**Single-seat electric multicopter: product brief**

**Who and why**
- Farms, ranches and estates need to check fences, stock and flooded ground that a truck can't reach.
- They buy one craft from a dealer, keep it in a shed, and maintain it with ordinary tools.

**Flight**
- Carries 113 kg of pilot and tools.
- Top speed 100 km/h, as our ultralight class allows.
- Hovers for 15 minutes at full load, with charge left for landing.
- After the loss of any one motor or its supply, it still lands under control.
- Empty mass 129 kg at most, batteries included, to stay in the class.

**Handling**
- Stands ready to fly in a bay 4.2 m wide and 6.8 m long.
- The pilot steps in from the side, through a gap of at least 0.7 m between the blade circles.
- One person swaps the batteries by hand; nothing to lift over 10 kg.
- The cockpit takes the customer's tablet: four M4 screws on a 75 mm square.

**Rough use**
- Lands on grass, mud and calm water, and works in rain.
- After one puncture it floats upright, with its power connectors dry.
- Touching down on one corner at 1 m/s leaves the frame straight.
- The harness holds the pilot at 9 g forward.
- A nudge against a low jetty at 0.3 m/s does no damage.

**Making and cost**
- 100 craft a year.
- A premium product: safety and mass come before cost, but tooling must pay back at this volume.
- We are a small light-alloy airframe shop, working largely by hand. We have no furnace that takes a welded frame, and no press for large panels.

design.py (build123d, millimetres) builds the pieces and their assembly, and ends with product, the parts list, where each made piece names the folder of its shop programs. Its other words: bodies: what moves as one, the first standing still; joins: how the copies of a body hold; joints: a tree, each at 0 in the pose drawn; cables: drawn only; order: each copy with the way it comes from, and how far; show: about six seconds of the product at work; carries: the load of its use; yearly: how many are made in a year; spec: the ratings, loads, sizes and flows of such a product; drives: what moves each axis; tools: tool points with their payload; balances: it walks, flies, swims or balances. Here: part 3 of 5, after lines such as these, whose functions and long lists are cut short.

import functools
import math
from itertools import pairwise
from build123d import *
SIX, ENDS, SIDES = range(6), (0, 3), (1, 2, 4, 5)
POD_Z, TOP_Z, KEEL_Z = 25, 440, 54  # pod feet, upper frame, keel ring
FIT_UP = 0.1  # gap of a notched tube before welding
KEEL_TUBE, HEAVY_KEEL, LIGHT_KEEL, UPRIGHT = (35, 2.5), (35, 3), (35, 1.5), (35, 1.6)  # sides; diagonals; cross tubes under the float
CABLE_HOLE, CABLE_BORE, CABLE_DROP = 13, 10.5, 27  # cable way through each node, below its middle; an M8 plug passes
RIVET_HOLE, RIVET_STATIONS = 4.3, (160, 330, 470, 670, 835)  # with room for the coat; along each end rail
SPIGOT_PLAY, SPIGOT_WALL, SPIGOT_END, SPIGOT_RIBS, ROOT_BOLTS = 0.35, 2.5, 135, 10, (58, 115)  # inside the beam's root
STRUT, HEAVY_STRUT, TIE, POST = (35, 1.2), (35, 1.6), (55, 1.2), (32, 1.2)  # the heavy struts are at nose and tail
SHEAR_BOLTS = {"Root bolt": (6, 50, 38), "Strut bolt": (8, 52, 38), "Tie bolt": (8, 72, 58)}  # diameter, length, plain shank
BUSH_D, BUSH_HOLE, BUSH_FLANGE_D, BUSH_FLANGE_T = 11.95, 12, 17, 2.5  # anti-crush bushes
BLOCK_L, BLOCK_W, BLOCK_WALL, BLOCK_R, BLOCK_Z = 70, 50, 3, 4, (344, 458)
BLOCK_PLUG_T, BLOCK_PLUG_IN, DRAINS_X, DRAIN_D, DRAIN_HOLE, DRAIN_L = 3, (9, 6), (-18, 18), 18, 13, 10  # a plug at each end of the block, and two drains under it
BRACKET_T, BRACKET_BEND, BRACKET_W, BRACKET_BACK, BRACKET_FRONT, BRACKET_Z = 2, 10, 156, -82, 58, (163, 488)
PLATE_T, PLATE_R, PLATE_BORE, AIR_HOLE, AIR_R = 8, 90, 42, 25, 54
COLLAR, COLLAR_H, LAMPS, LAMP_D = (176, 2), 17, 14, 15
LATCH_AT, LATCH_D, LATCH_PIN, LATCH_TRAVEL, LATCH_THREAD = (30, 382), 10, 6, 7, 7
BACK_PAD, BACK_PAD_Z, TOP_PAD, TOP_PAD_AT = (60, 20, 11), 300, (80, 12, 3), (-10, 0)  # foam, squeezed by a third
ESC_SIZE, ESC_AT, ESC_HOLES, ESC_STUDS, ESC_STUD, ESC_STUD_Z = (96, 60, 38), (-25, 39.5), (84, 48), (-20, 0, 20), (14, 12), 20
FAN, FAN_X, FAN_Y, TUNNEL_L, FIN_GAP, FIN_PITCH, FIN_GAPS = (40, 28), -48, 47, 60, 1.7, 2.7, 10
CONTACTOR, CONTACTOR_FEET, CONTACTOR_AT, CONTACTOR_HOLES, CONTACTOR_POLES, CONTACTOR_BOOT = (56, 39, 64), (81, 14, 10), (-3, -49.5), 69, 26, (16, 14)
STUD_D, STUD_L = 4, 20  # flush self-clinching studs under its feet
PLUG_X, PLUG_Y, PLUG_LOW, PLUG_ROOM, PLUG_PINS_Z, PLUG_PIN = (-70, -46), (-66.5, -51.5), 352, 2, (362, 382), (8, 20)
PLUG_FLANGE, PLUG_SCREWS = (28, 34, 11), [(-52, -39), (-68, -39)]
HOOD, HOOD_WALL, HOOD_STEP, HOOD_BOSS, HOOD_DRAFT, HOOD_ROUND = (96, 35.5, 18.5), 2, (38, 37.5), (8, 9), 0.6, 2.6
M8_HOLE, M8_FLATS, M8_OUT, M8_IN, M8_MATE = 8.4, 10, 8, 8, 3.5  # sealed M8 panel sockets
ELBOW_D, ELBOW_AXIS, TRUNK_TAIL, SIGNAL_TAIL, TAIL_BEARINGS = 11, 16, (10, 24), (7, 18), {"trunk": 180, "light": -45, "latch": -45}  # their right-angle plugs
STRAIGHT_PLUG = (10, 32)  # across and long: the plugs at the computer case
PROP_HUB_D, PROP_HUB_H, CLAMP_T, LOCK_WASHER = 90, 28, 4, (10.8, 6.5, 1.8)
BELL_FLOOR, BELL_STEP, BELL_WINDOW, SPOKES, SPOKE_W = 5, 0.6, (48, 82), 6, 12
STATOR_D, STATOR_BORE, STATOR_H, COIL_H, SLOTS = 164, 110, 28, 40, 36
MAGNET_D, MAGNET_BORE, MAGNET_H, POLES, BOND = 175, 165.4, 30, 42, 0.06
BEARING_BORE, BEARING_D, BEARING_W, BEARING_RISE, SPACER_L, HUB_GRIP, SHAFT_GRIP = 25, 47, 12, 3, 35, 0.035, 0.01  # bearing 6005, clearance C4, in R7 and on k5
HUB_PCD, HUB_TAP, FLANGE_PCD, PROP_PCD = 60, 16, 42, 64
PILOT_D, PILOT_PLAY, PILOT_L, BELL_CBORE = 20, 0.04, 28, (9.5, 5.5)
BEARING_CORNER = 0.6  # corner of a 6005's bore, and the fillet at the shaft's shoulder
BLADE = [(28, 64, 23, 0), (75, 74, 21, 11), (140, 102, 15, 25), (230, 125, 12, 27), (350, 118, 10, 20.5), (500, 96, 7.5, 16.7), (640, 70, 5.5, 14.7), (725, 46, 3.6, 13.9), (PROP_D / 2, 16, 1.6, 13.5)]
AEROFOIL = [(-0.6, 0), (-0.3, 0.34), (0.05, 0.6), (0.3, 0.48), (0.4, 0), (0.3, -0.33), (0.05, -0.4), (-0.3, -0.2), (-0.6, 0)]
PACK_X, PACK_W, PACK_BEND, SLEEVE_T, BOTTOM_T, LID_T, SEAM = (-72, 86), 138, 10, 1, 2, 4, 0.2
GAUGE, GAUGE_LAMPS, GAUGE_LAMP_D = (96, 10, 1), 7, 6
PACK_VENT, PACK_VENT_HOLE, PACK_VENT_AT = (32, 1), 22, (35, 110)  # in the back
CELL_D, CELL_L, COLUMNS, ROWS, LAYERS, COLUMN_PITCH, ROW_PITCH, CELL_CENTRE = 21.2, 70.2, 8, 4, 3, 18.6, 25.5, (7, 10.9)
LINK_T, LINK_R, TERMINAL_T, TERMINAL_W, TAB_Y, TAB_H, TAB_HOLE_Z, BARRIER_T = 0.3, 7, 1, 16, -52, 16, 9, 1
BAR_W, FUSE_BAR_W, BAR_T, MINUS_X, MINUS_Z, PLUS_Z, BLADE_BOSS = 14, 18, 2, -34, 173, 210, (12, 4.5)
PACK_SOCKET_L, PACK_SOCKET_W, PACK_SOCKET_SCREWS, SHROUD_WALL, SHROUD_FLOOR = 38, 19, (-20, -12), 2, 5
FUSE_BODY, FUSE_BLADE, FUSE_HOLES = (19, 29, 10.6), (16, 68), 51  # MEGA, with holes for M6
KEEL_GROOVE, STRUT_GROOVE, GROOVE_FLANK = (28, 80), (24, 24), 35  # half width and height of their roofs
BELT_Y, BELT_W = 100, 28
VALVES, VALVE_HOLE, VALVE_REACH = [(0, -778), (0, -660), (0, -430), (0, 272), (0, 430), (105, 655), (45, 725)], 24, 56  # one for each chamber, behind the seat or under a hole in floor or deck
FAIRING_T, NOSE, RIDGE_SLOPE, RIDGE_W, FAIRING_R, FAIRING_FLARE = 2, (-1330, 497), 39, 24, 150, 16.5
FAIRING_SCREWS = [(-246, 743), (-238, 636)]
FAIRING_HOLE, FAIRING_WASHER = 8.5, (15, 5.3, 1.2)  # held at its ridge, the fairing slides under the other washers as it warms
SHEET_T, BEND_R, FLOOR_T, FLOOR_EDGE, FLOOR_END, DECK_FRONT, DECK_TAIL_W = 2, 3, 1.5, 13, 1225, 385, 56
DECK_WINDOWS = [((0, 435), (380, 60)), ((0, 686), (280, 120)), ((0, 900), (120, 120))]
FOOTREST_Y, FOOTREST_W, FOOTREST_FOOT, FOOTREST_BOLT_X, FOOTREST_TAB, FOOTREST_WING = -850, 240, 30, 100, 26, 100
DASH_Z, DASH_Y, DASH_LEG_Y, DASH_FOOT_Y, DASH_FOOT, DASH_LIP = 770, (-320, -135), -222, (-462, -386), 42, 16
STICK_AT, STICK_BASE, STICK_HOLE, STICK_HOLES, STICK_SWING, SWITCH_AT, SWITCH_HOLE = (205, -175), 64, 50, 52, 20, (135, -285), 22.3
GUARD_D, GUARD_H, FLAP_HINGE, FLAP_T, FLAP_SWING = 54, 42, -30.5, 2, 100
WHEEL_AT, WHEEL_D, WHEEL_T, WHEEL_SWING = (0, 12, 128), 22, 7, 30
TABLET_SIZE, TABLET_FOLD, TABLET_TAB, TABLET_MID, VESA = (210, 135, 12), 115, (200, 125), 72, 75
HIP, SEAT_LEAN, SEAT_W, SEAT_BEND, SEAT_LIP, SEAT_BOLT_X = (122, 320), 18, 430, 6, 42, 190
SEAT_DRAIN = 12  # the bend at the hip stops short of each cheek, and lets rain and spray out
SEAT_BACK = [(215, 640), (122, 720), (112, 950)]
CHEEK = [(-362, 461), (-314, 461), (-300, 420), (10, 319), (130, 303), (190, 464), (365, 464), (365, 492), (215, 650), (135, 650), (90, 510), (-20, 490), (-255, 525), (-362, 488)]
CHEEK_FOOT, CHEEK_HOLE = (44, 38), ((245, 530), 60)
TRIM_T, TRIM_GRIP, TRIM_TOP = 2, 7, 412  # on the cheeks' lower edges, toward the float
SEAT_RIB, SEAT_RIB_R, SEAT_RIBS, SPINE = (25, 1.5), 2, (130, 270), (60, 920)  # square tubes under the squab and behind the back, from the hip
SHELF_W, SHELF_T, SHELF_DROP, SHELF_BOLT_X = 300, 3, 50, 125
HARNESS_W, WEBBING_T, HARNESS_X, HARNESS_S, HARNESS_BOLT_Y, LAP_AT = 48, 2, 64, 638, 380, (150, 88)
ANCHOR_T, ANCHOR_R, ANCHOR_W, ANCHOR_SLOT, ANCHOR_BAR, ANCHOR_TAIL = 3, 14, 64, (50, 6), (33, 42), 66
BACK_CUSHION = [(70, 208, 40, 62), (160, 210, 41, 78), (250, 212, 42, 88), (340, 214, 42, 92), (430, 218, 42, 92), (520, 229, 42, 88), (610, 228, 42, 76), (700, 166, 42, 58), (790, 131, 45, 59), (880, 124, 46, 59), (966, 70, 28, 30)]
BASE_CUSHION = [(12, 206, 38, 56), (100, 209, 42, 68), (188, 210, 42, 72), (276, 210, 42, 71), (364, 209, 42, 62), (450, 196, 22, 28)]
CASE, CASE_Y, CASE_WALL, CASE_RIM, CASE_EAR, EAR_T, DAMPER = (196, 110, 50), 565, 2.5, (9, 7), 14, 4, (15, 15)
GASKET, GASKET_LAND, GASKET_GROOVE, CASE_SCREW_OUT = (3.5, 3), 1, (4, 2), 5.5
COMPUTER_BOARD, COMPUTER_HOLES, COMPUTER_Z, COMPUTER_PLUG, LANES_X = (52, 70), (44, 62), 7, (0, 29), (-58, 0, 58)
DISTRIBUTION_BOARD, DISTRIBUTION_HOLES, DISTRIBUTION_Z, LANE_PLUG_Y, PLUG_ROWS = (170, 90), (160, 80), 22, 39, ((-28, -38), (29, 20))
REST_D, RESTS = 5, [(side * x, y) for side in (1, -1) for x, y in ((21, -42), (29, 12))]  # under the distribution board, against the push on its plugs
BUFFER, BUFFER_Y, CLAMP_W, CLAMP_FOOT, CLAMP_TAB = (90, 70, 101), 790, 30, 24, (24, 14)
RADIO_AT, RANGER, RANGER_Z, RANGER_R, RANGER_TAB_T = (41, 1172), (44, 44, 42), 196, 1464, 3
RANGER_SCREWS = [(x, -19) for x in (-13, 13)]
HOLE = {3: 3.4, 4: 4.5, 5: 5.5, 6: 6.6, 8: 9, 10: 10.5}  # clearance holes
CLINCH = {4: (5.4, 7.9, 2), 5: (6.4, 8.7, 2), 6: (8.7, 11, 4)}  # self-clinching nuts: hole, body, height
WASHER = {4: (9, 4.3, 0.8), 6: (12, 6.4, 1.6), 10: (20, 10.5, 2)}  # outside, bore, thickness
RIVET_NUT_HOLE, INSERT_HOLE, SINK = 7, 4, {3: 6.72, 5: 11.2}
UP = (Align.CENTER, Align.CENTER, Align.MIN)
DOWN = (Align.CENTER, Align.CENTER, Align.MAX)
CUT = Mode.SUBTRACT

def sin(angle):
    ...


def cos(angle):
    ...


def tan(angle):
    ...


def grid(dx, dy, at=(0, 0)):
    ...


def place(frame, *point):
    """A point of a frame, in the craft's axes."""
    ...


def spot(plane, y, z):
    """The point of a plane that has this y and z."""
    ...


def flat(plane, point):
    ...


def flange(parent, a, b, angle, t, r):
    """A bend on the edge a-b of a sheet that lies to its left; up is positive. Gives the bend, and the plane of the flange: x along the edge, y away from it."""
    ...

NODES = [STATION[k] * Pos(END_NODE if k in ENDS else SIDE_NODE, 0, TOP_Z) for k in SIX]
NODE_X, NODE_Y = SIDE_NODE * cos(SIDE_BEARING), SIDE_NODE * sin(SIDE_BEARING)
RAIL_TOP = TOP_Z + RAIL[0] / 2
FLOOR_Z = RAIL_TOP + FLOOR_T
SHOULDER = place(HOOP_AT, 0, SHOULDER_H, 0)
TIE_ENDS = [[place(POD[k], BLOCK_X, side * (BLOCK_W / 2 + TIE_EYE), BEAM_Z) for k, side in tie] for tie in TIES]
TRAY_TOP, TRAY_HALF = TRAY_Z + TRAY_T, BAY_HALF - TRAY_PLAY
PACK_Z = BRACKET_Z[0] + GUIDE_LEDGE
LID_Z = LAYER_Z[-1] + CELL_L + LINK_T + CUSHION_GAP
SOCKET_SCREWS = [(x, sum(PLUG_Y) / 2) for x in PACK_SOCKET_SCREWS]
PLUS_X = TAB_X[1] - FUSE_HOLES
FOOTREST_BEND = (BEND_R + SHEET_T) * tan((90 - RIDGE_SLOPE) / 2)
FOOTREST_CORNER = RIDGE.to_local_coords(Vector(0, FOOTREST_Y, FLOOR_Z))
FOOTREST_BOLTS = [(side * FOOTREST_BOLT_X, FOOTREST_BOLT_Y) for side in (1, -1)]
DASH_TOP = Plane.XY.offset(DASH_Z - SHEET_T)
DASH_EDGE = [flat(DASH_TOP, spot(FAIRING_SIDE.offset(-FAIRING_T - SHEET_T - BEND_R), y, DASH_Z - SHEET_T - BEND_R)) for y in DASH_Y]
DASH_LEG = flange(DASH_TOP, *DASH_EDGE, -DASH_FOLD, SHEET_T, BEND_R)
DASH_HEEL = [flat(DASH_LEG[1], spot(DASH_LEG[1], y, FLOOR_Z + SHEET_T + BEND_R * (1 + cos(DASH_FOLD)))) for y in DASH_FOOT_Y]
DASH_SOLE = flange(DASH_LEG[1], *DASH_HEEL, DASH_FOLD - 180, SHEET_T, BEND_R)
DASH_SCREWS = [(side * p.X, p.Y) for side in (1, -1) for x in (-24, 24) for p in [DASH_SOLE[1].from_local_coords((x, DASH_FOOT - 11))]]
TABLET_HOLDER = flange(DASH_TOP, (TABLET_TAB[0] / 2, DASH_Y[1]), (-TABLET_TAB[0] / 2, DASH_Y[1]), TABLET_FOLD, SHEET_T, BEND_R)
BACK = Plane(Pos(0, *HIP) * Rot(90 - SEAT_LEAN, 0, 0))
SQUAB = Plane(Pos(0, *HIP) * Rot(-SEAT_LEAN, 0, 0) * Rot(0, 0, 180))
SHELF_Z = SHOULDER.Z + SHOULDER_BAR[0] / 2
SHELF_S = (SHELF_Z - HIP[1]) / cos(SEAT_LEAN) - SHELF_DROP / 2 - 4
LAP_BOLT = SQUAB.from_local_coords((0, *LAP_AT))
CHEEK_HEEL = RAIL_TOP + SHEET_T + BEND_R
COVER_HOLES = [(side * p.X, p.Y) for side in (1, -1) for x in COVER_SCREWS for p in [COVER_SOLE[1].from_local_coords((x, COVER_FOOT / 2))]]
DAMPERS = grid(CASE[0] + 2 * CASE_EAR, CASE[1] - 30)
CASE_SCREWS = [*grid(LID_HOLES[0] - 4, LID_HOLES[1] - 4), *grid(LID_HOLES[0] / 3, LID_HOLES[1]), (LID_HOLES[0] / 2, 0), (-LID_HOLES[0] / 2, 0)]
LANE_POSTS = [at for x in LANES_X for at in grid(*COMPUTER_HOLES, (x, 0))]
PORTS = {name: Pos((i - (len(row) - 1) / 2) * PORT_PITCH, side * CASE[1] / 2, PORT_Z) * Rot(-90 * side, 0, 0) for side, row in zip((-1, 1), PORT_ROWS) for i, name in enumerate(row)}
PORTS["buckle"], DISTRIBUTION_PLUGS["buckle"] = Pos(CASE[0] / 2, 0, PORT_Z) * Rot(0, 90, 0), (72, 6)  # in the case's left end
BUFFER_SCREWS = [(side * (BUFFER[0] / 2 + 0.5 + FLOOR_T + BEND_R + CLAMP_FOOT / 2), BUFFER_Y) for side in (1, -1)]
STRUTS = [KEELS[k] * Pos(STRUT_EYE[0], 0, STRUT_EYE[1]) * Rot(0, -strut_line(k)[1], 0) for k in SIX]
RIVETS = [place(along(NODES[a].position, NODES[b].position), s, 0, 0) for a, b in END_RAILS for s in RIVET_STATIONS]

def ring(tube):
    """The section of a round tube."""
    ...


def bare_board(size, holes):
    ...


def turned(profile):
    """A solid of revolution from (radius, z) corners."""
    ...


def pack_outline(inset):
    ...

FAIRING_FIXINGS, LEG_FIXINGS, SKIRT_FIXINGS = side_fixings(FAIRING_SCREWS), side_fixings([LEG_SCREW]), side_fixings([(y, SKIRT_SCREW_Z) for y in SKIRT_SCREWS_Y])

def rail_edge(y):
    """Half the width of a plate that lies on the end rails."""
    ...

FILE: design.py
def make_rear_deck():
    with BuildPart() as deck:
        with BuildSketch() as outline:
            waist = RADIO_AT[1] - 17
            Polygon((0, DECK_FRONT), (rail_edge(DECK_FRONT), DECK_FRONT), (DECK_TAIL_W, waist), (DECK_TAIL_W, FLOOR_END - 25), (0, FLOOR_END - 25), align=None)
            mirror(about=Plane.YZ)
            fillet([v for v in outline.vertices() if abs(v.X) > 1], 5)
            for at, size in DECK_WINDOWS:
                with Locations(at):
                    RectangleRounded(*size, 15, mode=CUT)
            for d, holes in ((RIVET_HOLE, [(p.X, p.Y) for p in RIVETS if p.Y > 0]), (CLINCH[4][0], COVER_HOLES + BUFFER_SCREWS), (HOLE[4], [(x, CASE_Y + y) for x, y in DAMPERS])):
                with Locations(*holes):
                    Circle(d / 2, mode=CUT)
        extrude(amount=FLOOR_T)
    return deck.part


def make_footrest():
    """Stands square to the fairing's ridge, and carries it. A wing at each side props it on an end rail."""
    sole, half, toe = Plane.XY.offset(FLOOR_Z), FOOTREST_W / 2, FOOTREST_Y + FOOTREST_BEND
    high = -FOOTREST_CORNER.Z - FOOTREST_BEND - FAIRING_T - SHEET_T - BEND_R
    tab, shoulder = RIDGE_W / 2 - 1, high - 75
    with BuildPart() as rest:
        with BuildSketch(sole):
            with Locations((0, toe)):
                Rectangle(FOOTREST_W, FOOTREST_FOOT, align=(Align.CENTER, Align.MIN))
            with Locations(*FOOTREST_BOLTS):
                Circle(HOLE[6] / 2, mode=CUT)
        extrude(amount=SHEET_T)
        bend, board = flange(sole, (-half, toe), (half, toe), 90 - RIDGE_SLOPE, SHEET_T, BEND_R)
        add(bend)
        with BuildSketch(board):
            Polygon((0, 0), (half, 0), (half, shoulder), (half / 2, high - 18), (tab, high - 4), (tab, high), (0, high), align=None)
            mirror(about=Plane.YZ)
            with Locations((0, high / 2 - 10)), GridLocations(0, 80, 1, 3):
                Circle(20, mode=CUT)
        extrude(amount=SHEET_T)
        for side in (1, -1):
            bend, wing = flange(board, *[(side * half, s) for s in (10, shoulder)][::side], -90, SHEET_T, BEND_R)
            add(bend)
            with BuildSketch(wing):
                end = side * (shoulder - 10) / 2
                Polygon(*[(-end, 14), (-end, 0), (end, 0), *(flat(wing, Vector(0, FOOTREST_Y - ahead, FLOOR_Z)) for ahead in (20, FOOTREST_WING))][::side], align=None)
            extrude(amount=SHEET_T)
        bend, top = flange(board, (tab, high), (-tab, high), 90, SHEET_T, BEND_R)
        add(bend)
        with BuildSketch(top):
            Rectangle(2 * tab, FOOTREST_TAB, align=(Align.CENTER, Align.MIN))
            with Locations((0, FOOTREST_TAB / 2)):
                Circle(CLINCH[5][0] / 2, mode=CUT)
        extrude(amount=SHEET_T)
    return rest.part


def make_dash():
    (bend, leg), (heel, sole), (fold, holder) = DASH_LEG, DASH_SOLE, TABLET_HOLDER
    edge, knee = math.dist(*DASH_EDGE) / 2, FAIRING_SCREWS[1][1]
    with BuildPart() as dash:
        with BuildSketch(DASH_TOP):
            Polygon((0, DASH_Y[0]), *DASH_EDGE, (0, DASH_Y[1]), align=None)
            with Locations(STICK_AT):
                Circle(STICK_HOLE / 2, mode=CUT)
                with GridLocations(STICK_HOLES, STICK_HOLES, 2, 2):
                    Circle(HOLE[4] / 2, mode=CUT)
            with Locations(SWITCH_AT):
                Circle(SWITCH_HOLE / 2, mode=CUT)
        extrude(amount=SHEET_T)
        add([bend, heel])
        with BuildSketch(leg) as outline:
            web = [flat(leg, spot(leg, *at)) for at in ((DASH_LEG_Y, knee - 15), (DASH_LEG_Y, DASH_Z - 55), (DASH_Y[1], DASH_Z - 30))]
            Polygon((-edge, 0), (edge, 0), flat(leg, spot(leg, DASH_Y[0], knee)), *DASH_HEEL, *web, align=None)
            fillet([outline.vertices().sort_by_distance(at)[0] for at in web], 12)
            with Locations(*(flat(leg, at.position) for at in FAIRING_FIXINGS + LEG_FIXINGS if at.position.X > 0)):
                Circle(CLINCH[5][0] / 2, mode=CUT)
        extrude(amount=SHEET_T)
        with BuildSketch(sole):
            Rectangle(math.dist(*DASH_HEEL), DASH_FOOT, align=(Align.CENTER, Align.MIN))
            with Locations(*(flat(sole, Vector(x, y, FLOOR_Z)) for x, y in DASH_SCREWS[:2])):
                Circle(HOLE[5] / 2, mode=CUT)
        extrude(amount=SHEET_T)
        mirror(about=Plane.YZ)
        add(fold)
        with BuildSketch(holder):
            Trapezoid(*TABLET_TAB, 70, align=(Align.CENTER, Align.MIN))
            with Locations(*grid(VESA, VESA, (0, TABLET_MID))):  # VESA 75
                Circle(HOLE[4] / 2, mode=CUT)
            with Locations((0, TABLET_MID)):
                Circle(20, mode=CUT)
        extrude(amount=SHEET_T)
        front, rear, inner = DASH_EDGE[0][0] - 20, DASH_EDGE[1][0] - 20, TABLET_TAB[0] / 2 + 10
        for a, b, y in ((-front, front, DASH_Y[0]), (rear, inner, DASH_Y[1]), (-inner, -rear, DASH_Y[1])):
            bend, lip = flange(DASH_TOP, (a, y), (b, y), -90, SHEET_T, BEND_R)
            add(bend)
            with BuildSketch(lip):
                Rectangle(abs(a - b), DASH_LIP, align=(Align.CENTER, Align.MIN))
            extrude(amount=SHEET_T)
    return dash.part


def make_seat_pan():
    back, half = BACK.offset(-SHEET_T), SEAT_W / 2
    deep = (FLOOR_Z + SHEET_T - HIP[1]) / sin(SEAT_LEAN) - SEAT_BEND - (SEAT_BEND + SHEET_T) * tan(SEAT_LEAN / 2)
    with BuildPart() as pan:
        with BuildSketch(back) as outline:
            Polygon((0, SEAT_BEND), (half, SEAT_BEND), *SEAT_BACK, (0, SEAT_BACK[-1][1]), align=None)
            mirror(about=Plane.YZ)
            fillet([v for v in outline.vertices() if v.Y > 100 and abs(v.X) > 1], 70)
            with Locations((0, HARNESS_S)), GridLocations(2 * HARNESS_X, 0, 2, 1):
                SlotOverall(HARNESS_W + 22, 22, mode=CUT)
            with Locations((0, SHELF_S)), GridLocations(2 * SHELF_BOLT_X, 0, 2, 1):
                Circle(HOLE[6] / 2, mode=CUT)
            with Locations((0, 300)), GridLocations(170, 150, 2, 3):
                Circle(52, mode=CUT)
        extrude(amount=SHEET_T)
        bend, squab = flange(back, (SEAT_DRAIN - half, SEAT_BEND), (half - SEAT_DRAIN, SEAT_BEND), 90, SHEET_T, SEAT_BEND)
        add(bend)
        with BuildSketch(squab):
            Rectangle(SEAT_W, deep, align=(Align.CENTER, Align.MIN))
        extrude(amount=SHEET_T)
        bend, lip = flange(squab, (half, deep), (-half, deep), -SEAT_LEAN, SHEET_T, SEAT_BEND)
        add(bend)
        with BuildSketch(lip):
            Rectangle(SEAT_W, SEAT_LIP, align=(Align.CENTER, Align.MIN))
            with Locations(*(flat(lip, Vector(side * SEAT_BOLT_X, -NODE_Y, FLOOR_Z)) for side in (1, -1))):
                Circle(HOLE[6] / 2, mode=CUT)
        extrude(amount=SHEET_T)
    return pan.part


def square_tube(first, last):
    side, wall = SEAT_RIB
    with BuildPart() as tube:
        with BuildSketch(Plane.YZ.offset(first)):
            RectangleRounded(side, side, SEAT_RIB_R)
            RectangleRounded(side - 2 * wall, side - 2 * wall, SEAT_RIB_R - wall, mode=CUT)
        extrude(amount=last - first)
    return tube.part


def make_seat_rib():
    return square_tube(-SEAT_W / 2, SEAT_W / 2)


def make_seat_spine():
    return square_tube(*SPINE)


def cheek_outline():
    with BuildSketch() as outline:
        Polygon(*CHEEK, align=None)
        fillet([v for v in outline.vertices() if abs(v.Y - CHEEK_HEEL) > 4], 22)
    return outline.sketch


def make_edge_trim():
    with BuildPart() as trim:
        with BuildSketch(Plane.YZ):
            add(offset(cheek_outline(), TRIM_T, mode=Mode.PRIVATE))
            add(offset(cheek_outline(), -TRIM_GRIP, mode=Mode.PRIVATE), mode=CUT)
            with Locations((0, TRIM_TOP)):
                Rectangle(1000, 200, align=(Align.CENTER, Align.MAX), mode=Mode.INTERSECT)
        extrude(amount=SHEET_T / 2 + TRIM_T, both=True)
        extrude(Plane.YZ * cheek_outline(), amount=SHEET_T / 2, both=True, mode=CUT)
    return trim.part


def make_left_seat_cheek():
    wall, heel = Plane.YZ.offset(SEAT_W / 2), CHEEK_HEEL
    with BuildPart() as cheek:
        with BuildSketch(wall):
            add(cheek_outline())
            with Locations(CHEEK_HOLE[0]):
                Circle(CHEEK_HOLE[1] / 2, mode=CUT)
            with Locations((LAP_BOLT.Y, LAP_BOLT.Z)):
                Circle(HOLE[10] / 2, mode=CUT)
        extrude(amount=SHEET_T)
        bend, foot = flange(wall, (NODE_Y - CHEEK_FOOT[0] / 2, heel), (NODE_Y + CHEEK_FOOT[0] / 2, heel), -90, SHEET_T, BEND_R)
        add(bend)
        with BuildSketch(foot):
            Rectangle(*CHEEK_FOOT, align=(Align.CENTER, Align.MIN))
            with Locations(flat(foot, Vector(SEAT_BOLT_X, NODE_Y, RAIL_TOP))):
                Circle(HOLE[6] / 2, mode=CUT)
        extrude(amount=SHEET_T)
    return cheek.part


def make_right_seat_cheek():
    with BuildPart() as cheek:
        mirror(make_left_seat_cheek(), about=Plane.YZ)
    return cheek.part


def make_harness_shelf():
    """Welded on the shoulder bar; holds the shoulder straps, and the seat's back to each side of its spine."""
    top, half, gap = Plane.XY.offset(SHELF_Z), SHELF_W / 2, SEAT_RIB[0] / 2 + 5
    edge = HIP[0] + (SHELF_Z - BEND_R - HIP[1]) * tan(SEAT_LEAN) + (SHEET_T + SHELF_T + BEND_R) / cos(SEAT_LEAN)
    with BuildPart() as shelf:
        with BuildSketch(top) as outline:
            Polygon((0, edge + SEAT_RIB[0]), (gap, edge + SEAT_RIB[0]), (gap, edge), (half, edge), (half, SHOULDER.Y + 10), (0, SHOULDER.Y + 10), align=None)
            fillet([v for v in outline.vertices() if v.X > 1 and v.Y > edge + 1], 4)
            with Locations((HARNESS_X, HARNESS_BOLT_Y)):
                Circle(HOLE[10] / 2, mode=CUT)
        extrude(amount=SHELF_T)
        bend, apron = flange(top, (gap, edge), (half, edge), SEAT_LEAN - 90, SHELF_T, BEND_R)
        add(bend)
        with BuildSketch(apron):
            Rectangle(half - gap, SHELF_DROP, align=(Align.CENTER, Align.MIN))
            with Locations(flat(apron, BACK.from_local_coords((SHELF_BOLT_X, SHELF_S)))):
                Circle(HOLE[6] / 2, mode=CUT)
        extrude(amount=SHELF_T)
        mirror(about=Plane.YZ)
    return shelf.part


def cushion(rows):
    """Flat below, hollowed between two bolsters; it runs along +y."""
    with BuildPart() as pad:
        for s, half, middle, bolster in rows:
            with BuildSketch(Plane.XZ.offset(-s)):
                with BuildLine():
                    side = [(half, 0), (0.97 * half, 0.55 * bolster), (0.85 * half, bolster), (0.55 * half, middle + 0.2 * (bolster - middle))]
                    add(Edge.make_spline([Vector(p) for p in (*side, (0, middle), *((-x, z) for x, z in side[::-1]))], parameters=[0, 1, 2, 4, 7, 10, 12, 13, 14]))
                    Line((-half, 0), (half, 0))
                make_face()
        loft()
    return pad.part


def make_back_cushion():
    with BuildPart() as pad:
        add(cushion(BACK_CUSHION))
        with BuildSketch():
            with Locations((0, HARNESS_S)), GridLocations(2 * HARNESS_X, 0, 2, 1):
                SlotOverall(HARNESS_W + 22, 22)
        extrude(amount=120, taper=-2, mode=CUT)
    return pad.part


def make_base_cushion():
    return cushion(BASE_CUSHION)


def case_outline(out):
    with BuildSketch() as outline:
        RectangleRounded(CASE[0] + 2 * out, CASE[1] + 2 * out, 6 + out / 2)
    return outline.sketch


def gasket_ring(wide):
    middle = GASKET_LAND + GASKET_GROOVE[0] / 2 - CASE_WALL
    with BuildSketch() as band:
        add(case_outline(middle + wide / 2))
        add(case_outline(middle - wide / 2), mode=CUT)
    return band.sketch


def make_computer_case():
    high, top = CASE[2], Plane.XY.offset(CASE[2])
    with BuildPart() as case:
        extrude(case_outline(0), amount=high)
        extrude(top * case_outline(CASE_RIM[0]), amount=-CASE_RIM[1])
        extrude(top * case_outline(-CASE_WALL), amount=CASE_WALL - high, mode=CUT)
        extrude(top * gasket_ring(GASKET_GROOVE[0]), amount=-GASKET_GROOVE[1], mode=CUT)
        with BuildSketch():
            with Locations(*((x - math.copysign(CASE_EAR / 2, x), y) for x, y in DAMPERS)):
                SlotCenterToCenter(CASE_EAR, DAMPER[0] + 1)
            add(case_outline(-1), mode=CUT)
            with Locations(*DAMPERS):
                Circle(HOLE[4] / 2, mode=CUT)
        extrude(amount=EAR_T)
        for posts, z in ((LANE_POSTS, COMPUTER_Z), (grid(*DISTRIBUTION_HOLES), DISTRIBUTION_Z)):
            with Locations(*posts):
                Cylinder(3.5, z, align=UP)
            with Locations(*((x, y, z) for x, y in posts)):
                Hole(INSERT_HOLE / 2, 5)  # for M3 heat-set inserts
        with Locations(*RESTS):
            Cylinder(REST_D / 2, DISTRIBUTION_Z, align=UP)
        with Locations(*((x, y, high) for x, y in CASE_SCREWS)):
            Hole(INSERT_HOLE / 2, CASE_RIM[1])
        with Locations(*PORTS.values()):
            Hole(M8_HOLE / 2, CASE_WALL)
    return case.part


def make_computer_gasket():
    with BuildPart() as gasket:
        extrude(gasket_ring(GASKET[0]), amount=GASKET[1])
    return gasket.part


def make_computer_lid():
    with BuildPart() as lid:
        with BuildSketch():
            add(case_outline(CASE_RIM[0]))
            with Locations(*CASE_SCREWS):
                Circle(HOLE[3] / 2, mode=CUT)
        extrude(amount=FLOOR_T)
    return lid.part


def make_computer_board():
    return bare_board(COMPUTER_BOARD, grid(*COMPUTER_HOLES))


def make_distribution_board():
    return bare_board(DISTRIBUTION_BOARD, grid(*DISTRIBUTION_HOLES))


def make_buffer_clamp():
    top, half = Plane.XY.offset(BUFFER[2]), BUFFER[0] / 2 + 0.5 - BEND_R
    drop, reach = BUFFER[2] - 2 * BEND_R - FLOOR_T, BUFFER[1] / 2 + 0.3 - FLOOR_T
    with BuildPart() as clamp:
        with BuildSketch(top):
            Rectangle(half, CLAMP_W, align=(Align.MIN, Align.CENTER))
        extrude(amount=FLOOR_T)
        bend, side = flange(top, (half, -CLAMP_W / 2), (half, CLAMP_W / 2), -90, FLOOR_T, BEND_R)
        add(bend)
        with BuildSketch(side):
            Rectangle(CLAMP_W, drop, align=(Align.CENTER, Align.MIN))
        extrude(amount=FLOOR_T)
        bend, foot = flange(side, (CLAMP_W / 2, drop), (-CLAMP_W / 2, drop), 90, FLOOR_T, BEND_R)
        add(bend)
        with BuildSketch(foot):
            Rectangle(CLAMP_W, CLAMP_FOOT, align=(Align.CENTER, Align.MIN))
            with Locations((0, CLAMP_FOOT / 2)):
                Circle(HOLE[4] / 2, mode=CUT)
        extrude(amount=FLOOR_T)
        mirror(about=Plane.YZ)
        with BuildSketch(top):
            Rectangle(CLAMP_TAB[0], 2 * reach)
        extrude(amount=FLOOR_T)
        for end in (1, -1):
            bend, tab = flange(top, (end * CLAMP_TAB[0] / 2, end * reach), (-end * CLAMP_TAB[0] / 2, end * reach), -90, FLOOR_T, FLOOR_T)
            add(bend)
            with BuildSketch(tab):
                Rectangle(*CLAMP_TAB, align=(Align.CENTER, Align.MIN))
            extrude(amount=FLOOR_T)
    return clamp.part

# ---------------------------------------------------------------- bought units

@functools.cache
def make_anticlockwise_propeller():
    with BuildPart() as propeller:
        for r, chord, thick, pitch in BLADE:
            with BuildSketch(Plane(Pos(r, 0, PROP_HUB_H / 2 - 1) * Rot(pitch, 0, 0) * Plane.YZ.location)):
                with BuildLine():
                    add(Edge.make_spline([Vector(x * chord, z * thick) for x, z in AEROFOIL], parameters=list(range(len(AEROFOIL)))))
                make_face()
        blade = loft()
        add(blade.rotate(Axis.Z, 180))
        Cylinder(PROP_HUB_D / 2, PROP_HUB_H, align=UP)
        Hole(PILOT_D / 2)
        with PolarLocations(PROP_PCD / 2, SPOKES, 30):
            Hole(HOLE[6] / 2)
    return propeller.part


def make_clockwise_propeller():
    with BuildPart() as propeller:
        mirror(make_anticlockwise_propeller(), about=Plane.XZ)
    return propeller.part


def make_stator():
    with BuildPart() as stator:
        with BuildSketch():
            Circle(STATOR_D / 2)
            Circle(STATOR_BORE / 2, mode=CUT)
            with PolarLocations(STATOR_D / 2, SLOTS, 180 / SLOTS):
                Rectangle(8, 2.5, mode=CUT)
        extrude(amount=STATOR_H)
        with Locations((0, 0, STATOR_H / 2)), PolarLocations(STATOR_D / 2 - 12, SLOTS):
            Box(16, 9.5, COIL_H)
    return stator.part


def make_magnet_ring():
    with BuildPart() as magnets:
        with BuildSketch():
            Circle(MAGNET_D / 2)
            Circle(MAGNET_BORE / 2, mode=CUT)
            with PolarLocations(MAGNET_BORE / 2, POLES):
                Rectangle(5.6, 2, mode=CUT)
        extrude(amount=MAGNET_H)
    return magnets.part


def make_bearing_inner_ring():
    with BuildPart() as inner:
        add(turned([(BEARING_BORE / 2, 0), (16, 0), (16, BEARING_W), (BEARING_BORE / 2, BEARING_W)]))
        chamfer(inner.edges().filter_by(GeomType.CIRCLE).group_by(SortBy.RADIUS)[0], BEARING_CORNER)
    return inner.part


def make_bearing_outer_ring():
    return turned([(16.1, 0.3), (20, 0.3), (20, 0), (BEARING_D / 2, 0), (BEARING_D / 2, BEARING_W), (20, BEARING_W), (20, BEARING_W - 0.3), (16.1, BEARING_W - 0.3)])


def make_shaft_nut():
    with BuildPart() as nut:
        add(turned([(BEARING_BORE / 2, 0), (16, 0), (19, -2), (19, -7), (BEARING_BORE / 2, -7)]))
        with PolarLocations(19, 4):
            Box(4, 5, 20, mode=CUT)
    return nut.part


def make_light_strip():
    with BuildPart() as strip:
        extrude(ring((COLLAR[0] + 3, 1.5)), amount=4, both=True)
        with PolarLocations(COLLAR[0] / 2 + 0.2, LAMPS):
            with Locations(Rot(0, 90, 0)):
                Cone(LAMP_D / 2, LAMP_D / 3, 4, align=UP)
    return strip.part


def make_motor_controller():
    """The fins of its heat sink stand in a tunnel on top; the motor's leads are bolted to its front."""
    (long, wide, high), side = ESC_SIZE, FAN[0]
    tunnel = Plane.YZ.offset(FAN_X - ESC_AT[0]) * Pos(FAN_Y - ESC_AT[1], high + side / 2)
    with BuildPart() as controller:
        Box(long, wide, high, align=UP)
        fillet(controller.edges().filter_by(Axis.Z), 3)
        with BuildSketch(tunnel):
            Rectangle(side, side)
            with GridLocations(FIN_PITCH, 0, FIN_GAPS, 1):
                Rectangle(FIN_GAP, side - 4, mode=CUT)
        extrude(amount=TUNNEL_L)
        with Locations(*(Plane.YZ.offset(long / 2) * Pos(y, ESC_STUD_Z) for y in ESC_STUDS)):
            Cylinder(ESC_STUD[0] / 2, ESC_STUD[1], align=UP)
        with GridLocations(*ESC_HOLES, 2, 2):
            Cylinder(1.5, 9, align=UP, mode=CUT)
    return controller.part


def make_controller_fan():
    side, deep = FAN
    with BuildPart() as fan:
        with BuildSketch():
            RectangleRounded(side, side, 3)
            Circle(side / 2 - 1, mode=CUT)
            Circle(side / 4)
            with PolarLocations(0, 2, 45, 180):
                Rectangle(side - 1, 1.5)
        extrude(amount=deep)
    return fan.part


def make_panel_socket():
    with BuildPart() as socket:
        add(turned([(0, -M8_IN), (4, -M8_IN), (4, M8_OUT), (0, M8_OUT)]))
        add(nut(8, M8_FLATS, 3))
    return socket.part


def elbow(tail):
    """A moulded right-angle plug with its coupling nut, in the frame of its socket; the lead leaves along +x."""
    d, long = tail
    with BuildPart() as plug:
        add(turned([(4, M8_MATE), (ELBOW_D / 2, M8_MATE), (ELBOW_D / 2, ELBOW_AXIS + ELBOW_D / 2), (0, ELBOW_AXIS + ELBOW_D / 2), (0, M8_OUT), (4, M8_OUT)]))
        with BuildSketch(Plane.YZ), Locations((0, ELBOW_AXIS)):
            Circle(d / 2)
        extrude(amount=long)
    return plug.part


def make_straight_plug():
    """A moulded plug with its coupling nut, in the frame of its socket."""
    r, tail = STRAIGHT_PLUG[0] / 2, M8_MATE + STRAIGHT_PLUG[1]
    return turned([(4, M8_MATE), (r, M8_MATE), (r, tail - 10), (r - 1, tail), (0, tail), (0, M8_OUT), (4, M8_OUT)])


def make_socket_nut():
    return nut(8, M8_FLATS, 2.5)


def make_back_pad():
    with BuildPart() as pad:
        Box(*BACK_PAD, align=UP)
    return pad.part


def make_top_pad():
    with BuildPart() as pad:
        Box(*TOP_PAD, align=DOWN)
        chamfer(pad.edges().filter_by(Axis.Y).group_by(Axis.Z)[0], 2)
    return pad.part


def make_contactor():
    """Its two M6 terminals stand on top, each under a boot."""
    with BuildPart() as contactor:
        Box(*CONTACTOR, align=UP)
        fillet(contactor.edges().filter_by(Axis.Z), 4)
        with BuildSketch():
            SlotOverall(*CONTACTOR_FEET[:2])
        extrude(amount=CONTACTOR_FEET[2])
        with Locations((0, 0, CONTACTOR[2])), GridLocations(CONTACTOR_POLES, 0, 2, 1):
            Cylinder(CONTACTOR_BOOT[0] / 2, CONTACTOR_BOOT[1], align=UP)
        with GridLocations(CONTACTOR_HOLES, 0, 2, 1):
            Hole(HOLE[STUD_D] / 2)
    return contactor.part


def make_contactor_stud():  # its ribbed head is sunk flush in the tray, and isn't drawn
    return turned([(0, 0), (STUD_D / 2, 0), (STUD_D / 2, STUD_L - 0.4), (STUD_D / 2 - 0.4, STUD_L), (0, STUD_L)])


def make_power_plug():
    with BuildPart() as plug:
        with Locations((sum(PLUG_X) / 2, sum(PLUG_Y) / 2, PLUG_LOW)):
            Box(PLUG_X[1] - PLUG_X[0], PLUG_Y[1] - PLUG_Y[0], TRAY_TOP - PLUG_LOW, align=UP)
        with Locations((PLUG_X[1], PLUG_Y[0], TRAY_TOP)):
            Box(*PLUG_FLANGE, align=(Align.MAX, Align.MIN, Align.MIN))
        with Locations(*(Plane.YZ.offset(PLUG_X[1]) * Pos(sum(PLUG_Y) / 2, z) for z in PLUG_PINS_Z)):
            Cylinder(PLUG_PIN[0] / 2, PLUG_PIN[1], align=UP)
        chamfer(plug.faces().filter_by(GeomType.CYLINDER).edges().group_by(Axis.X)[-1], 1)
        with Locations(*((x, y, TRAY_TOP) for x, y in PLUG_SCREWS)):
            Cylinder(1.5, 9, align=UP, mode=CUT)
    return plug.part


def make_power_socket():
    """Its shroud walls the plug's way off from the cells. The minus bar and the fuse are bolted to two blades."""
    corner, floor, low = Vector(PLUG_X[1], PLUG_Y[1] + PLUG_ROOM), PLUG_LOW - PACK_Z - PLUG_ROOM, PLUG_LOW - PACK_Z
    with BuildPart() as socket:
        with BuildSketch(Plane.XY.offset(floor - SHROUD_FLOOR)):
            with Locations(corner + Vector(SHROUD_WALL, SHROUD_WALL)):
                Rectangle(40, 40, align=(Align.MAX, Align.MAX))
            add(pack_outline(SLEEVE_T + FIT_UP), mode=Mode.INTERSECT)
        extrude(amount=LID_Z - floor + SHROUD_FLOOR)
        with Locations(corner + Vector(0, 0, floor)):
            Box(40, 40, LID_Z - floor, align=(Align.MAX, Align.MAX, Align.MIN), mode=CUT)
        with Locations((PLUG_X[1], SLEEVE_T + FIT_UP - PACK_W / 2, low)):
            Box(PACK_SOCKET_L, PACK_SOCKET_W, LID_Z - low, align=Align.MIN)
        with BuildSketch(Plane.XZ.offset(BAR_T - TAB_Y)):
            SlotCenterPoint((MINUS_X, low), (MINUS_X, MINUS_Z), BAR_W)
            with Locations((MINUS_X, MINUS_Z)):
                Circle(HOLE[5] / 2, mode=CUT)
        extrude(amount=BAR_T)
        with BuildSketch(Plane.XZ.offset(-TAB_Y)):
            root = PLUG_X[1] + PACK_SOCKET_L
            SlotCenterPoint(((root + PLUS_X) / 2, PLUS_Z), (PLUS_X, PLUS_Z), FUSE_BLADE[0])
        extrude(amount=BAR_T)
        with Locations(Plane.XZ.offset(-TAB_Y) * Pos(PLUS_X, PLUS_Z)):
            Cylinder(BLADE_BOSS[0] / 2, BLADE_BOSS[1], align=DOWN)
            Cylinder(3, 2 * BLADE_BOSS[1], mode=CUT)  # M6
        with Locations(*(Plane.YZ.offset(PLUG_X[1]) * Pos(sum(PLUG_Y) / 2, z - PACK_Z) for z in PLUG_PINS_Z)):
            Cylinder(PLUG_PIN[0] / 2 + 0.05, PLUG_PIN[1] + 1, align=UP, mode=CUT)
        with Locations(*((x, y, LID_Z) for x, y in SOCKET_SCREWS)):
            Hole(1.5, 9)
    return socket.part


def make_fuse():
    with BuildPart() as fuse:
        with BuildSketch():
            RectangleRounded(*FUSE_BLADE, 3)
            with GridLocations(0, FUSE_HOLES, 1, 2):
                Circle(HOLE[6] / 2, mode=CUT)
        extrude(amount=BAR_T)
        with Locations((0, 0, BAR_T / 2)):
            Box(*FUSE_BODY)
    return fuse.part


def make_battery_vent():
    with BuildPart() as vent:
        Cylinder(PACK_VENT[0] / 2, PACK_VENT[1], align=UP)
    return vent.part


def make_charge_gauge():
    long, wide, t = GAUGE
    with BuildPart() as gauge:
        with BuildSketch():
            SlotOverall(long, wide, rotation=90)
        extrude(amount=t)
        with Locations((0, 0, t)), GridLocations(0, (long - wide) / (GAUGE_LAMPS - 1), 1, GAUGE_LAMPS):
            Cone(GAUGE_LAMP_D / 2, GAUGE_LAMP_D / 3, t, align=UP)
    return gauge.part


def make_cell():
    with BuildPart() as cell:
        Cylinder(CELL_D / 2, CELL_L, align=UP)
    return cell.part


def make_latch_body():
    with BuildPart() as body:
        with BuildSketch():
            RegularPolygon(6.5, 6, major_radius=False)
        extrude(amount=5)
        Cylinder(LATCH_D / 2, LATCH_THREAD, align=DOWN)
        Hole(LATCH_PIN / 2 + 0.05)
    return body.part


def make_latch_knob():
    reach = LATCH_THREAD + LATCH_TRAVEL
    with BuildPart() as knob:
        add(turned([(0, -reach), (LATCH_PIN / 2 - 0.8, -reach), (LATCH_PIN / 2, 0.8 - reach), (LATCH_PIN / 2, 5), (7, 5), (7, 11), (10.5, 14), (10.5, 19), (8, 21), (0, 21)]))
    return knob.part


def tube_plug(depth, holes=()):
    with BuildPart() as plug:
        with BuildSketch():
            RectangleRounded(BLOCK_L, BLOCK_W, BLOCK_R)
        extrude(amount=BLOCK_PLUG_T)
        with BuildSketch():
            RectangleRounded(BLOCK_L - 2 * BLOCK_WALL, BLOCK_W - 2 * BLOCK_WALL, BLOCK_R - BLOCK_WALL)
            Rectangle(BLOCK_L - 2 * BLOCK_WALL - 4, BLOCK_W - 2 * BLOCK_WALL - 4, mode=CUT)
        extrude(amount=-depth)
        for x in holes:
            with Locations((x, 0)):
                Hole(DRAIN_HOLE / 2)
    return plug.part


def make_tube_plug():
    return tube_plug(BLOCK_PLUG_IN[0])


def make_foot_plug():
    return tube_plug(BLOCK_PLUG_IN[1], DRAINS_X)


def make_drain_valve():
    """Lets out what water the beam has taken. Its waist is a little larger than the hole."""
    r, head, tip = DRAIN_HOLE / 2 + 0.15, DRAIN_D / 2, -BLOCK_PLUG_T - 2.5
    return turned([(1, DRAIN_L), (head - 3, DRAIN_L), (head, DRAIN_L / 2), (head, 0), (r, 0), (r, -BLOCK_PLUG_T), (r + 1.2, -BLOCK_PLUG_T), (r, tip), (4, tip), (4, DRAIN_L / 2)])


def make_stick_base():
    with BuildPart() as base:
        with Locations((0, 0, -SHEET_T)):
            Box(STICK_BASE, STICK_BASE, 44, align=DOWN)
        fillet(base.edges().filter_by(Axis.Z), 5)
        Cylinder(STICK_HOLE / 2 - 0.3, 28)
        Sphere(12.05, mode=CUT)
        Cone(6, 6 + 20 * tan(1.5 * STICK_SWING), 20, align=UP, mode=CUT)  # gate
        with Locations((0, 0, -SHEET_T)), GridLocations(STICK_HOLES, STICK_HOLES, 2, 2):
            Hole(2, 8)
    return base.part


def grip_body():
    with BuildPart() as grip:
        for z, wide, deep, ahead in ((28, 21, 23, 0), (38, 14, 16, 0), (70, 16, 19, -2), (102, 14, 17, -3), (122, 21, 22, -2), (138, 20, 21, -2)):
            with BuildSketch(Plane.XY.offset(z)):
                with Locations((0, ahead)):
                    Ellipse(wide, deep)
        loft()
        Cylinder(5, 30, align=UP)
    return grip.part


def make_climb_stick_grip():
    with BuildPart() as grip:
        add(grip_body())
        Sphere(12)
    return grip.part


def make_travel_stick_gimbal():
    with BuildPart() as gimbal:
        Sphere(12)
        Cylinder(7.05, 12.1, rotation=(90, 0, 0), mode=CUT)
        with BuildSketch(Plane.XZ):
            Polygon((-5.6, 0), (5.6, 0), (5.6 + 14 * tan(STICK_SWING), 14), (-5.6 - 14 * tan(STICK_SWING), 14), align=None)
        extrude(amount=5.1, both=True, mode=CUT)
    return gimbal.part


def make_travel_stick_grip():
    with BuildPart() as grip:
        add(grip_body())
        Cylinder(7, 12, rotation=(90, 0, 0))
        with Locations(WHEEL_AT):
            Cylinder(WHEEL_D / 2 + 0.4, WHEEL_T + 0.2, mode=CUT)
            Cylinder(2, WHEEL_T + 1)
    return grip.part


def make_thumbwheel():
    with BuildPart() as wheel:
        Cylinder(WHEEL_D / 2, WHEEL_T)
        Hole(2.05)
        with PolarLocations(WHEEL_D / 2, 12):
            Hole(1)
    return wheel.part


def make_tablet():
    with BuildPart() as tablet:
        Box(*TABLET_SIZE, align=DOWN)
        fillet(tablet.edges().filter_by(Axis.Z), 10)
        with Locations((0, 0, -TABLET_SIZE[2])):
            Box(TABLET_SIZE[0] - 24, TABLET_SIZE[1] - 24, 1.2, mode=CUT)
        with GridLocations(VESA, VESA, 2, 2):
            Hole(2, 8)
    return tablet.part


def make_switch_body():
    return turned([(0, -16), (11, -16), (11, 0), (15, 0), (15, 9.5), (13.5, 11), (9.1, 11), (9.1, 3), (0, 3)])


FLAP_PIN = Pos(0, FLAP_HINGE, GUARD_H) * Rot(0, 90, 0)


def make_stop_body():
    r = GUARD_D / 2
    with BuildPart() as body:
        add(make_switch_body())
        add(turned([(14, 0), (r, 0), (r, GUARD_H), (r - 2, GUARD_H), (r - 2, 2), (14, 2)]))  # guard
        with Locations((0, FLAP_HINGE + 1.5, GUARD_H)), GridLocations(17.4, 0, 2, 1):
            Box(3, 9, 8, align=DOWN)
        with Locations(FLAP_PIN):
            Cylinder(1, 20)
            with Locations((0, 0, 8.7), (0, 0, -8.7)):
                Cylinder(3, 3)
    return body.part


def make_stop_cover():
    with BuildPart() as cover:
        with BuildSketch(Plane.XY.offset(GUARD_H)):
            Circle(GUARD_D / 2)
            Rectangle(14, -2 * FLAP_HINGE)  # from the hinge to the finger tab
        extrude(amount=FLAP_T)
        with Locations(FLAP_PIN):
            Cylinder(3, 14)
            Hole(1.05)
    return cover.part


def make_switch_nut():
    return turned([(11, -SHEET_T), (14.5, -SHEET_T), (14.5, -SHEET_T - 6), (11, -SHEET_T - 6)])


def make_switch_contacts():
    with BuildPart() as block:
        with Locations((0, 0, -16)):
            Box(30, 30, 6, align=DOWN)
            Box(20, 38, 31, align=DOWN)
    return block.part


def make_stop_head():
    with BuildPart() as head:
        add(turned([(0, 8), (9, 8), (9, 20), (20, 20), (20, 39), (0, 39)]))
        fillet(head.edges().group_by(Axis.Z)[-1], 9)
    return head.part


def make_key():
    with BuildPart() as key:
        add(turned([(0, 3), (9, 3), (9, 12), (0, 12)]))
        with BuildSketch(Plane.YZ):
            with Locations((0, 32)):
                RectangleRounded(24, 20, 7)
            with Locations((0, 18)):
                Rectangle(8, 14)
        extrude(amount=1, both=True)
    return key.part


ANCHORS = [
    *(Pos(side * HARNESS_X, HARNESS_BOLT_Y, SHELF_Z + SHELF_T) * Rot(0, 0, 180) for side in (1, -1)),
    *(Plane((side * SEAT_W / 2, LAP_BOLT.Y, LAP_BOLT.Z), x_dir=SQUAB.z_dir.cross(Vector(-side, 0, 0)), z_dir=(-side, 0, 0)).location for side in (1, -1)),
]


def make_harness_anchor():
    """It stands on a washer, and the strap leaves along +y."""
    with BuildPart() as plate:
        with BuildSketch() as outline:
            heel = ANCHOR_BAR[0] - 2 * ANCHOR_SLOT[1]
            Polygon((0, -ANCHOR_R), (ANCHOR_R, -ANCHOR_R), (ANCHOR_R, 0), (ANCHOR_W / 2, heel), (ANCHOR_W / 2, ANCHOR_BAR[1]), (0, ANCHOR_BAR[1]), align=None)
            mirror(about=Plane.YZ)
            fillet([v for v in outline.vertices() if abs(v.X) > 1], 7)
            Circle(HOLE[10] / 2, mode=CUT)
            with Locations((0, ANCHOR_BAR[0] - ANCHOR_SLOT[1] / 2)):
                RectangleRounded(*ANCHOR_SLOT, 1, mode=CUT)
        extrude(amount=ANCHOR_T)
    return plate.part


def strap_end():
    """Round the bar of an anchor, and back through a three-bar slide."""
    (near, far), middle = ANCHOR_BAR, WEBBING_T + ANCHOR_T / 2
    with BuildPart() as end:
        with BuildSketch(Plane.YZ):
            with Locations(((near + far) / 2, middle)):
                RectangleRounded(far - near + 2 * WEBBING_T, 2 * middle, WEBBING_T)
            with Locations((far, middle)):
                Rectangle(ANCHOR_TAIL - far, 2 * WEBBING_T, align=(Align.MIN, Align.CENTER))
            with Locations(((near + far) / 2, middle)):
                Rectangle(far - near, ANCHOR_T, mode=CUT)
        extrude(amount=HARNESS_W / 2, both=True)
        with Locations((0, ANCHOR_TAIL - 10, middle)):
            Box(HARNESS_W + 8, 14, 2 * middle - 1)
    return end.part


def make_harness():
    """Two shoulder straps, a lap belt and a rotary buckle, lying on the cushions; in the frame of the seat's back."""
    shoulder, hip = ([place(BACK.location.inverse() * ANCHORS[n], 0, ANCHOR_TAIL + s, WEBBING_T + ANCHOR_T / 2) for s in (-2, run)] for n, run in ((0, 5), (2, 18)))
    lift, lap = 54, LAP_AT[0]
    with BuildPart() as harness:
        with BuildSketch(Plane.YZ.offset(HARNESS_X)):
            with BuildLine():
                FilletPolyline(*((p.Y, p.Z) for p in shoulder), (HARNESS_S, lift), (110, lift), (lift, lap - 30), (lift, lap), radius=8)
            trace(line_width=WEBBING_T)
        extrude(amount=HARNESS_W / 2, both=True)
        with BuildSketch(Plane.XY.offset(lap)):
            with BuildLine():
                FilletPolyline(*((p.X, p.Y) for p in hip), (hip[1].X - 24, hip[1].Y), (hip[1].X - 44, 78), (HARNESS_X + 40, lift), (0, lift), radius=8)
            trace(line_width=WEBBING_T)
        extrude(amount=HARNESS_W / 2, both=True)
        with Locations(*(BACK.location.inverse() * at for at in ANCHORS[::2])):
            add(strap_end())
        mirror(about=Plane.YZ)
        with Locations(Plane.ZX.offset(lift - 4) * Pos(lap, 0)):
            Cylinder(36, 18, align=UP)
    return harness.part


def make_float_strap():
    """Round a keel tube that runs along y, and up to the roof of the float's crease."""
    with BuildPart() as strap:
        extrude(Plane.XZ * ring((KEEL_TUBE[0] + 4, 2)), amount=BELT_W / 2, both=True)
        with Locations((0, 0, KEEL_GROOVE[1] - KEEL_Z)):
            Box(30, BELT_W, 2, align=DOWN)
            Box(4, BELT_W, 8, align=DOWN)
    return strap.part


def make_air_valve():
    return turned([(0, -18), (VALVE_HOLE / 2 - 0.1, -18), (VALVE_HOLE / 2 - 0.1, 0), (26, 0), (26, 2), (16, 3), (15, 12), (0, 12)])


def make_satellite_antenna():
    with BuildPart() as antenna:
        with BuildSketch(Plane.XZ):
            with BuildLine():
                Polyline((5, 22), (4, 34), (0, 34), (0, -10), (4, -10), (4, 0), (9, 0), (9, 4), (26, 4), (26, 9))
                RadiusArc((26, 9), (5, 22), -32)
            make_face()
        revolve(axis=Axis.Z)
    return antenna.part


def make_radio_antenna():
    return turned([(0, 0), (13, 0), (13, 60), (9, 66), (8, 102), (5, 106), (0, 106)])


def make_range_finder():
    with BuildPart() as finder:
        Box(*RANGER, align=DOWN)
        fillet(finder.edges().filter_by(Axis.X), 7)
        with Locations((0, 0, -RANGER[2])), GridLocations(20, 0, 2, 1):
            Cylinder(8, 2, align=UP, mode=CUT)  # the lenses look straight down
        with Locations(*((x, 0, 0) for x, _ in RANGER_SCREWS)):
            Hole(2, 7)
    return finder.part


def make_buffer_battery():
    with BuildPart() as battery:
        Box(*BUFFER, align=UP)
        fillet(battery.edges().group_by(Axis.Z)[-1], 4)
        with Locations((0, -BUFFER[1] / 2 + 10, BUFFER[2])), GridLocations(50, 0, 2, 1):
            Box(6, 8, 6, align=UP)
    return battery.part


def make_damper():
    d, h = DAMPER
    return turned([(0, 5.5), (2, 5.5), (2, 0), (d / 2, 0), (d / 2, h), (2, h), (2, h - 5.5), (0, h - 5.5)])


# ---------------------------------------------------------------- standard parts

STANDARD = {
    "ISO4017 M10x25": ("Harness bolt",),
    "ISO4762 M6x45": ("Propeller bolt",),
    "ISO4762 M6x40": ("Long hanger screw",),
    "ISO4762 M6x30": ("Hanger screw", "Mount bolt"),
    "ISO4762 M6x20": ("Motor screw", "Short mount bolt"),
    "ISO4762 M5x12": ("Bell screw",),
    "ISO7380 M6x20": ("Seat bolt", "Footrest bolt"),
    "ISO7380 M6x16": ("Shelf screw",),
    "ISO7380 M6x10": ("Fuse screw",),
    "ISO7380 M5x16": ("Bumper screw",),
    "ISO7380 M5x8": ("Fairing screw",),
    "ISO7380 M5x6": ("Floor screw", "Terminal screw"),
    "ISO7380 M4x8": ("Tray screw", "Cover screw", "Strap screw", "Stick screw", "Tablet screw", "Upper damper screw", "Ranger screw"),
    "ISO7380 M4x6": ("Deck screw", "Lower damper screw"),
    "ISO7380 M3x6": ("Pod board screw", "Case screw", "Bottom screw"),
    "ISO10642 M5x20": ("Float screw",),
    "ISO10642 M3x10": ("Unit screw", "Lid screw"),
    "ISO10511 M10": ("Harness nut",),
    "ISO10511 M8": ("Strut nut", "Tie nut"),
    "ISO10511 M6": ("Root nut", "Shelf nut"),
    "ISO10511 M4": ("Contactor nut",),
    "ISO4035 M10x1": ("Latch nut",),
    "ISO7089 M10": ("Harness washer",),
    "ISO7089 M6": ("Root washer", "Mount washer", "Motor washer", "Fuse washer"),
    "ISO7089 M4": ("Contactor washer",),
    "CLINCH M6": ("Fuse nut",),
    "CLINCH M5": ("Floor nut", "Fairing nut", "Terminal nut"),
    "CLINCH M4": ("Tray nut", "Cover nut", "Strap nut", "Deck nut"),
    "STANDOFF M3x8": ("Standoff",),
    "INSERT M3x4": ("Case insert", "Handle insert", "Hood insert"),
}


def screw(kind, d, length):
    """Its origin is on the face that bears on the work; the shank points to -z."""
    wide, high = {"ISO4762": {5: (8.5, 5), 6: (10, 6)}, "ISO7380": {3: (5.7, 1.65), 4: (7.6, 2.2), 5: (9.5, 2.75), 6: (10.5, 3.3)}, "ISO4017": {6: (10, 4), 8: (13, 5.3), 10: (16, 6.4)}, "ISO10642": {3: (SINK[3], 1.86), 5: (SINK[5], 3.1)}}[kind][d]
    with BuildPart() as part:
        Cylinder(d / 2, length, align=DOWN)
        if kind == "ISO4017":
            with BuildSketch():
                RegularPolygon(wide / 2, 6, major_radius=False)
            extrude(amount=high)
        else:
            if kind == "ISO10642":
                Cone(d / 2, wide / 2, high, align=DOWN)
            elif kind == "ISO7380":
                add(turned([(0, 0), (wide / 2, 0), (wide / 2, 0.15 * high), (0.4 * wide, 0.6 * high), (0.22 * wide, high), (0, high)]))
            else:
                Cylinder(wide / 2, high, align=UP)
            with BuildSketch(Plane.XY.offset(0 if kind == "ISO10642" else high)):
                RegularPolygon(0.3 * d, 6, major_radius=False)
            extrude(amount=-0.6 * high, mode=CUT)
    return part.part


def nut(d, flats, high, collar=0):
    with BuildPart() as part:
        with BuildSketch():
            RegularPolygon(flats / 2, 6, major_radius=False)
        extrude(amount=high)
        if collar:
            Cylinder(0.45 * flats, high + collar, align=UP)
        Hole(d / 2)
    return part.part


def clinch_nut(d):
    shank, body, high = CLINCH[d]
    return turned([(d / 2, -0.9), (shank / 2, -0.9), (shank / 2, 0), (body / 2, 0), (body / 2, high), (d / 2, high)])


def bushing(outside, bore, low, high):
    return turned([(bore / 2, low), (outside / 2, low), (outside / 2, high), (bore / 2, high)])


def washer(outside, bore, high):
    return bushing(outside, bore, 0, high)


def shear_bolt(name):
    return screw("ISO4017", *SHEAR_BOLTS[name][:2])


def dowel(d, long):
    r, lead = d / 2, d / 10
    return turned([(0, 0), (r - lead, 0), (r, lead), (r, long - lead), (r - lead, long), (0, long)])


def standard_part(name):
    kind, size = next(size for size, names in STANDARD.items() if name in names).split(" M")
    d, *length = map(int, size.split("x"))
    if kind == "ISO4035":
        return nut(d, 16, 5)
    if kind == "ISO7089":
        return washer(*WASHER[d])
    if kind == "ISO10511":
        return nut(d, *{4: (7, 3.2, 1.8), 6: (10, 5.2, 1.8), 8: (13, 6.8, 2.4), 10: (16, 8.4, 3)}[d])
    if kind == "CLINCH":
        return clinch_nut(d)
    if kind == "STANDOFF":
        return bushing(4.2, d, 0, *length)
    if kind == "INSERT":
        return bushing(d + 1, d, -length[0], 0)
    return screw(kind, d, *length)


def make_rivet_nut():
    return turned([(2.8, 1), (5, 1), (5, 0), (RIVET_NUT_HOLE / 2, 0), (RIVET_NUT_HOLE / 2, -18), (0, -18), (0, -16), (2.5, -16), (2.5, -6.5), (2.8, -6.5)])


def make_propeller_washer():
    return washer(*LOCK_WASHER)


def make_fairing_washer():
    return washer(*FAIRING_WASHER)


BLIND_RIVET_D = 4  # body diameter
BLIND_RIVET_GRIP = 3.2  # stack that it is set in: a plate and the curved wall of a rail
BLIND_RIVET_HEAD = 8.4  # head diameter
BLIND_RIVET_RIM = 0.59  # thickness of the head's rim, over the sheet
BLIND_RIVET_CROWN = 1.7  # height of the head over the sheet
BLIND_RIVET_SINK = 0.0  # depth of the 120 degree countersink, 0 for a dome head
BLIND_RIVET_BULB = 5.8  # diameter of the set blind end
BLIND_RIVET_MANDREL = 2.45  # mandrel diameter


def make_blind_rivet_body():
    bore, back = BLIND_RIVET_MANDREL / 2, -BLIND_RIVET_GRIP
    with BuildPart() as body:
        with BuildSketch(Plane.XZ):
            with BuildLine():
                Polyline((BLIND_RIVET_HEAD / 2, BLIND_RIVET_RIM), (BLIND_RIVET_HEAD / 2, 0), (BLIND_RIVET_D / 2, -BLIND_RIVET_SINK), (BLIND_RIVET_D / 2, back))
                Spline((BLIND_RIVET_D / 2, back), (BLIND_RIVET_BULB / 2, back - 0.4 * BLIND_RIVET_D), (0.54 * BLIND_RIVET_D, back - BLIND_RIVET_D), tangents=((1, 0), (-0.2, -1)))  # swollen by the mandrel
                Polyline((0.54 * BLIND_RIVET_D, back - BLIND_RIVET_D), (bore, back - BLIND_RIVET_D), (bore, BLIND_RIVET_CROWN))
                ThreePointArc((bore, BLIND_RIVET_CROWN), (0.32 * BLIND_RIVET_HEAD, BLIND_RIVET_RIM + 0.72 * (BLIND_RIVET_CROWN - BLIND_RIVET_RIM)), (BLIND_RIVET_HEAD / 2, BLIND_RIVET_RIM))
            make_face()
        revolve(axis=Axis.Z)
    return body.part

def make_blind_rivet_mandrel():
    top, tail = 0.3 * BLIND_RIVET_CROWN, -BLIND_RIVET_GRIP - BLIND_RIVET_D
    with BuildPart() as mandrel:
        with Locations((0, 0, (top + tail) / 2)):
            Cylinder(BLIND_RIVET_MANDREL / 2, top - tail)  # broken off inside the head
        with Locations((0, 0, tail - 0.2 * BLIND_RIVET_D)):
            Cylinder(0.46 * BLIND_RIVET_D, 0.4 * BLIND_RIVET_D)
        fillet(mandrel.edges().group_by(Axis.Z)[0], 0.25 * BLIND_RIVET_D)
    return mandrel.part


def grommet(hole, bore, groove):
    """Its waist is a little larger than the hole."""
    r, tip = hole / 2 + 0.15, -groove - 2.5
    return turned([(bore / 2, 2), (r + 2, 2), (r + 2, 0), (r, 0), (r, -groove), (r + 1.2, -groove), (r, tip), (bore / 2, tip)])


def make_grommet():
    return grommet(CABLE_HOLE, CABLE_BORE, 4)


def make_hood_grommet():
    return grommet(CABLE_HOLE, CABLE_BORE, HOOD_WALL)


def make_motor_grommet():
    return grommet(AIR_HOLE, 20, PLATE_T)


# ---------------------------------------------------------------- where the copies stand

HERE, FLIP = Pos(), Rot(180, 0, 0)
MOUNT_FACE, TIE_EYES = BRACKET_BACK + BRACKET_T, [Pos(p) for ends in TIE_ENDS for p in ends]
STRUT_GRIP, TIE_GRIP = STRUT[0] / 2 + BUSH_FLANGE_T, TIE[0] / 2 + BUSH_FLANGE_T
KEEL_SIDES, CROSS_RAILS, SIDE_RAILS = [(1, 2), (4, 5)], [(1, 5), (4, 2)], [(1, 2), (4, 5)]
ACROSS = [Rot(-90 if k % 3 == 1 else 90, 0, 0) for k in SIX]  # bolts go in from the craft's waist
ROOT_HOLES, STRUT_EYES = [NODES[k] * Pos(x, 0, 0) * ACROSS[k] for k in SIX for x in ROOT_BOLTS], [STRUTS[k] * ACROSS[k] for k in SIX]
SEAT_HOLES = [Pos(x, y, 0) for y in (-NODE_Y, NODE_Y) for x in (-SEAT_BOLT_X, SEAT_BOLT_X)]
SHELF_HOLES = [BACK.location * Pos(side * SHELF_BOLT_X, SHELF_S, 0) for side in (1, -1)]
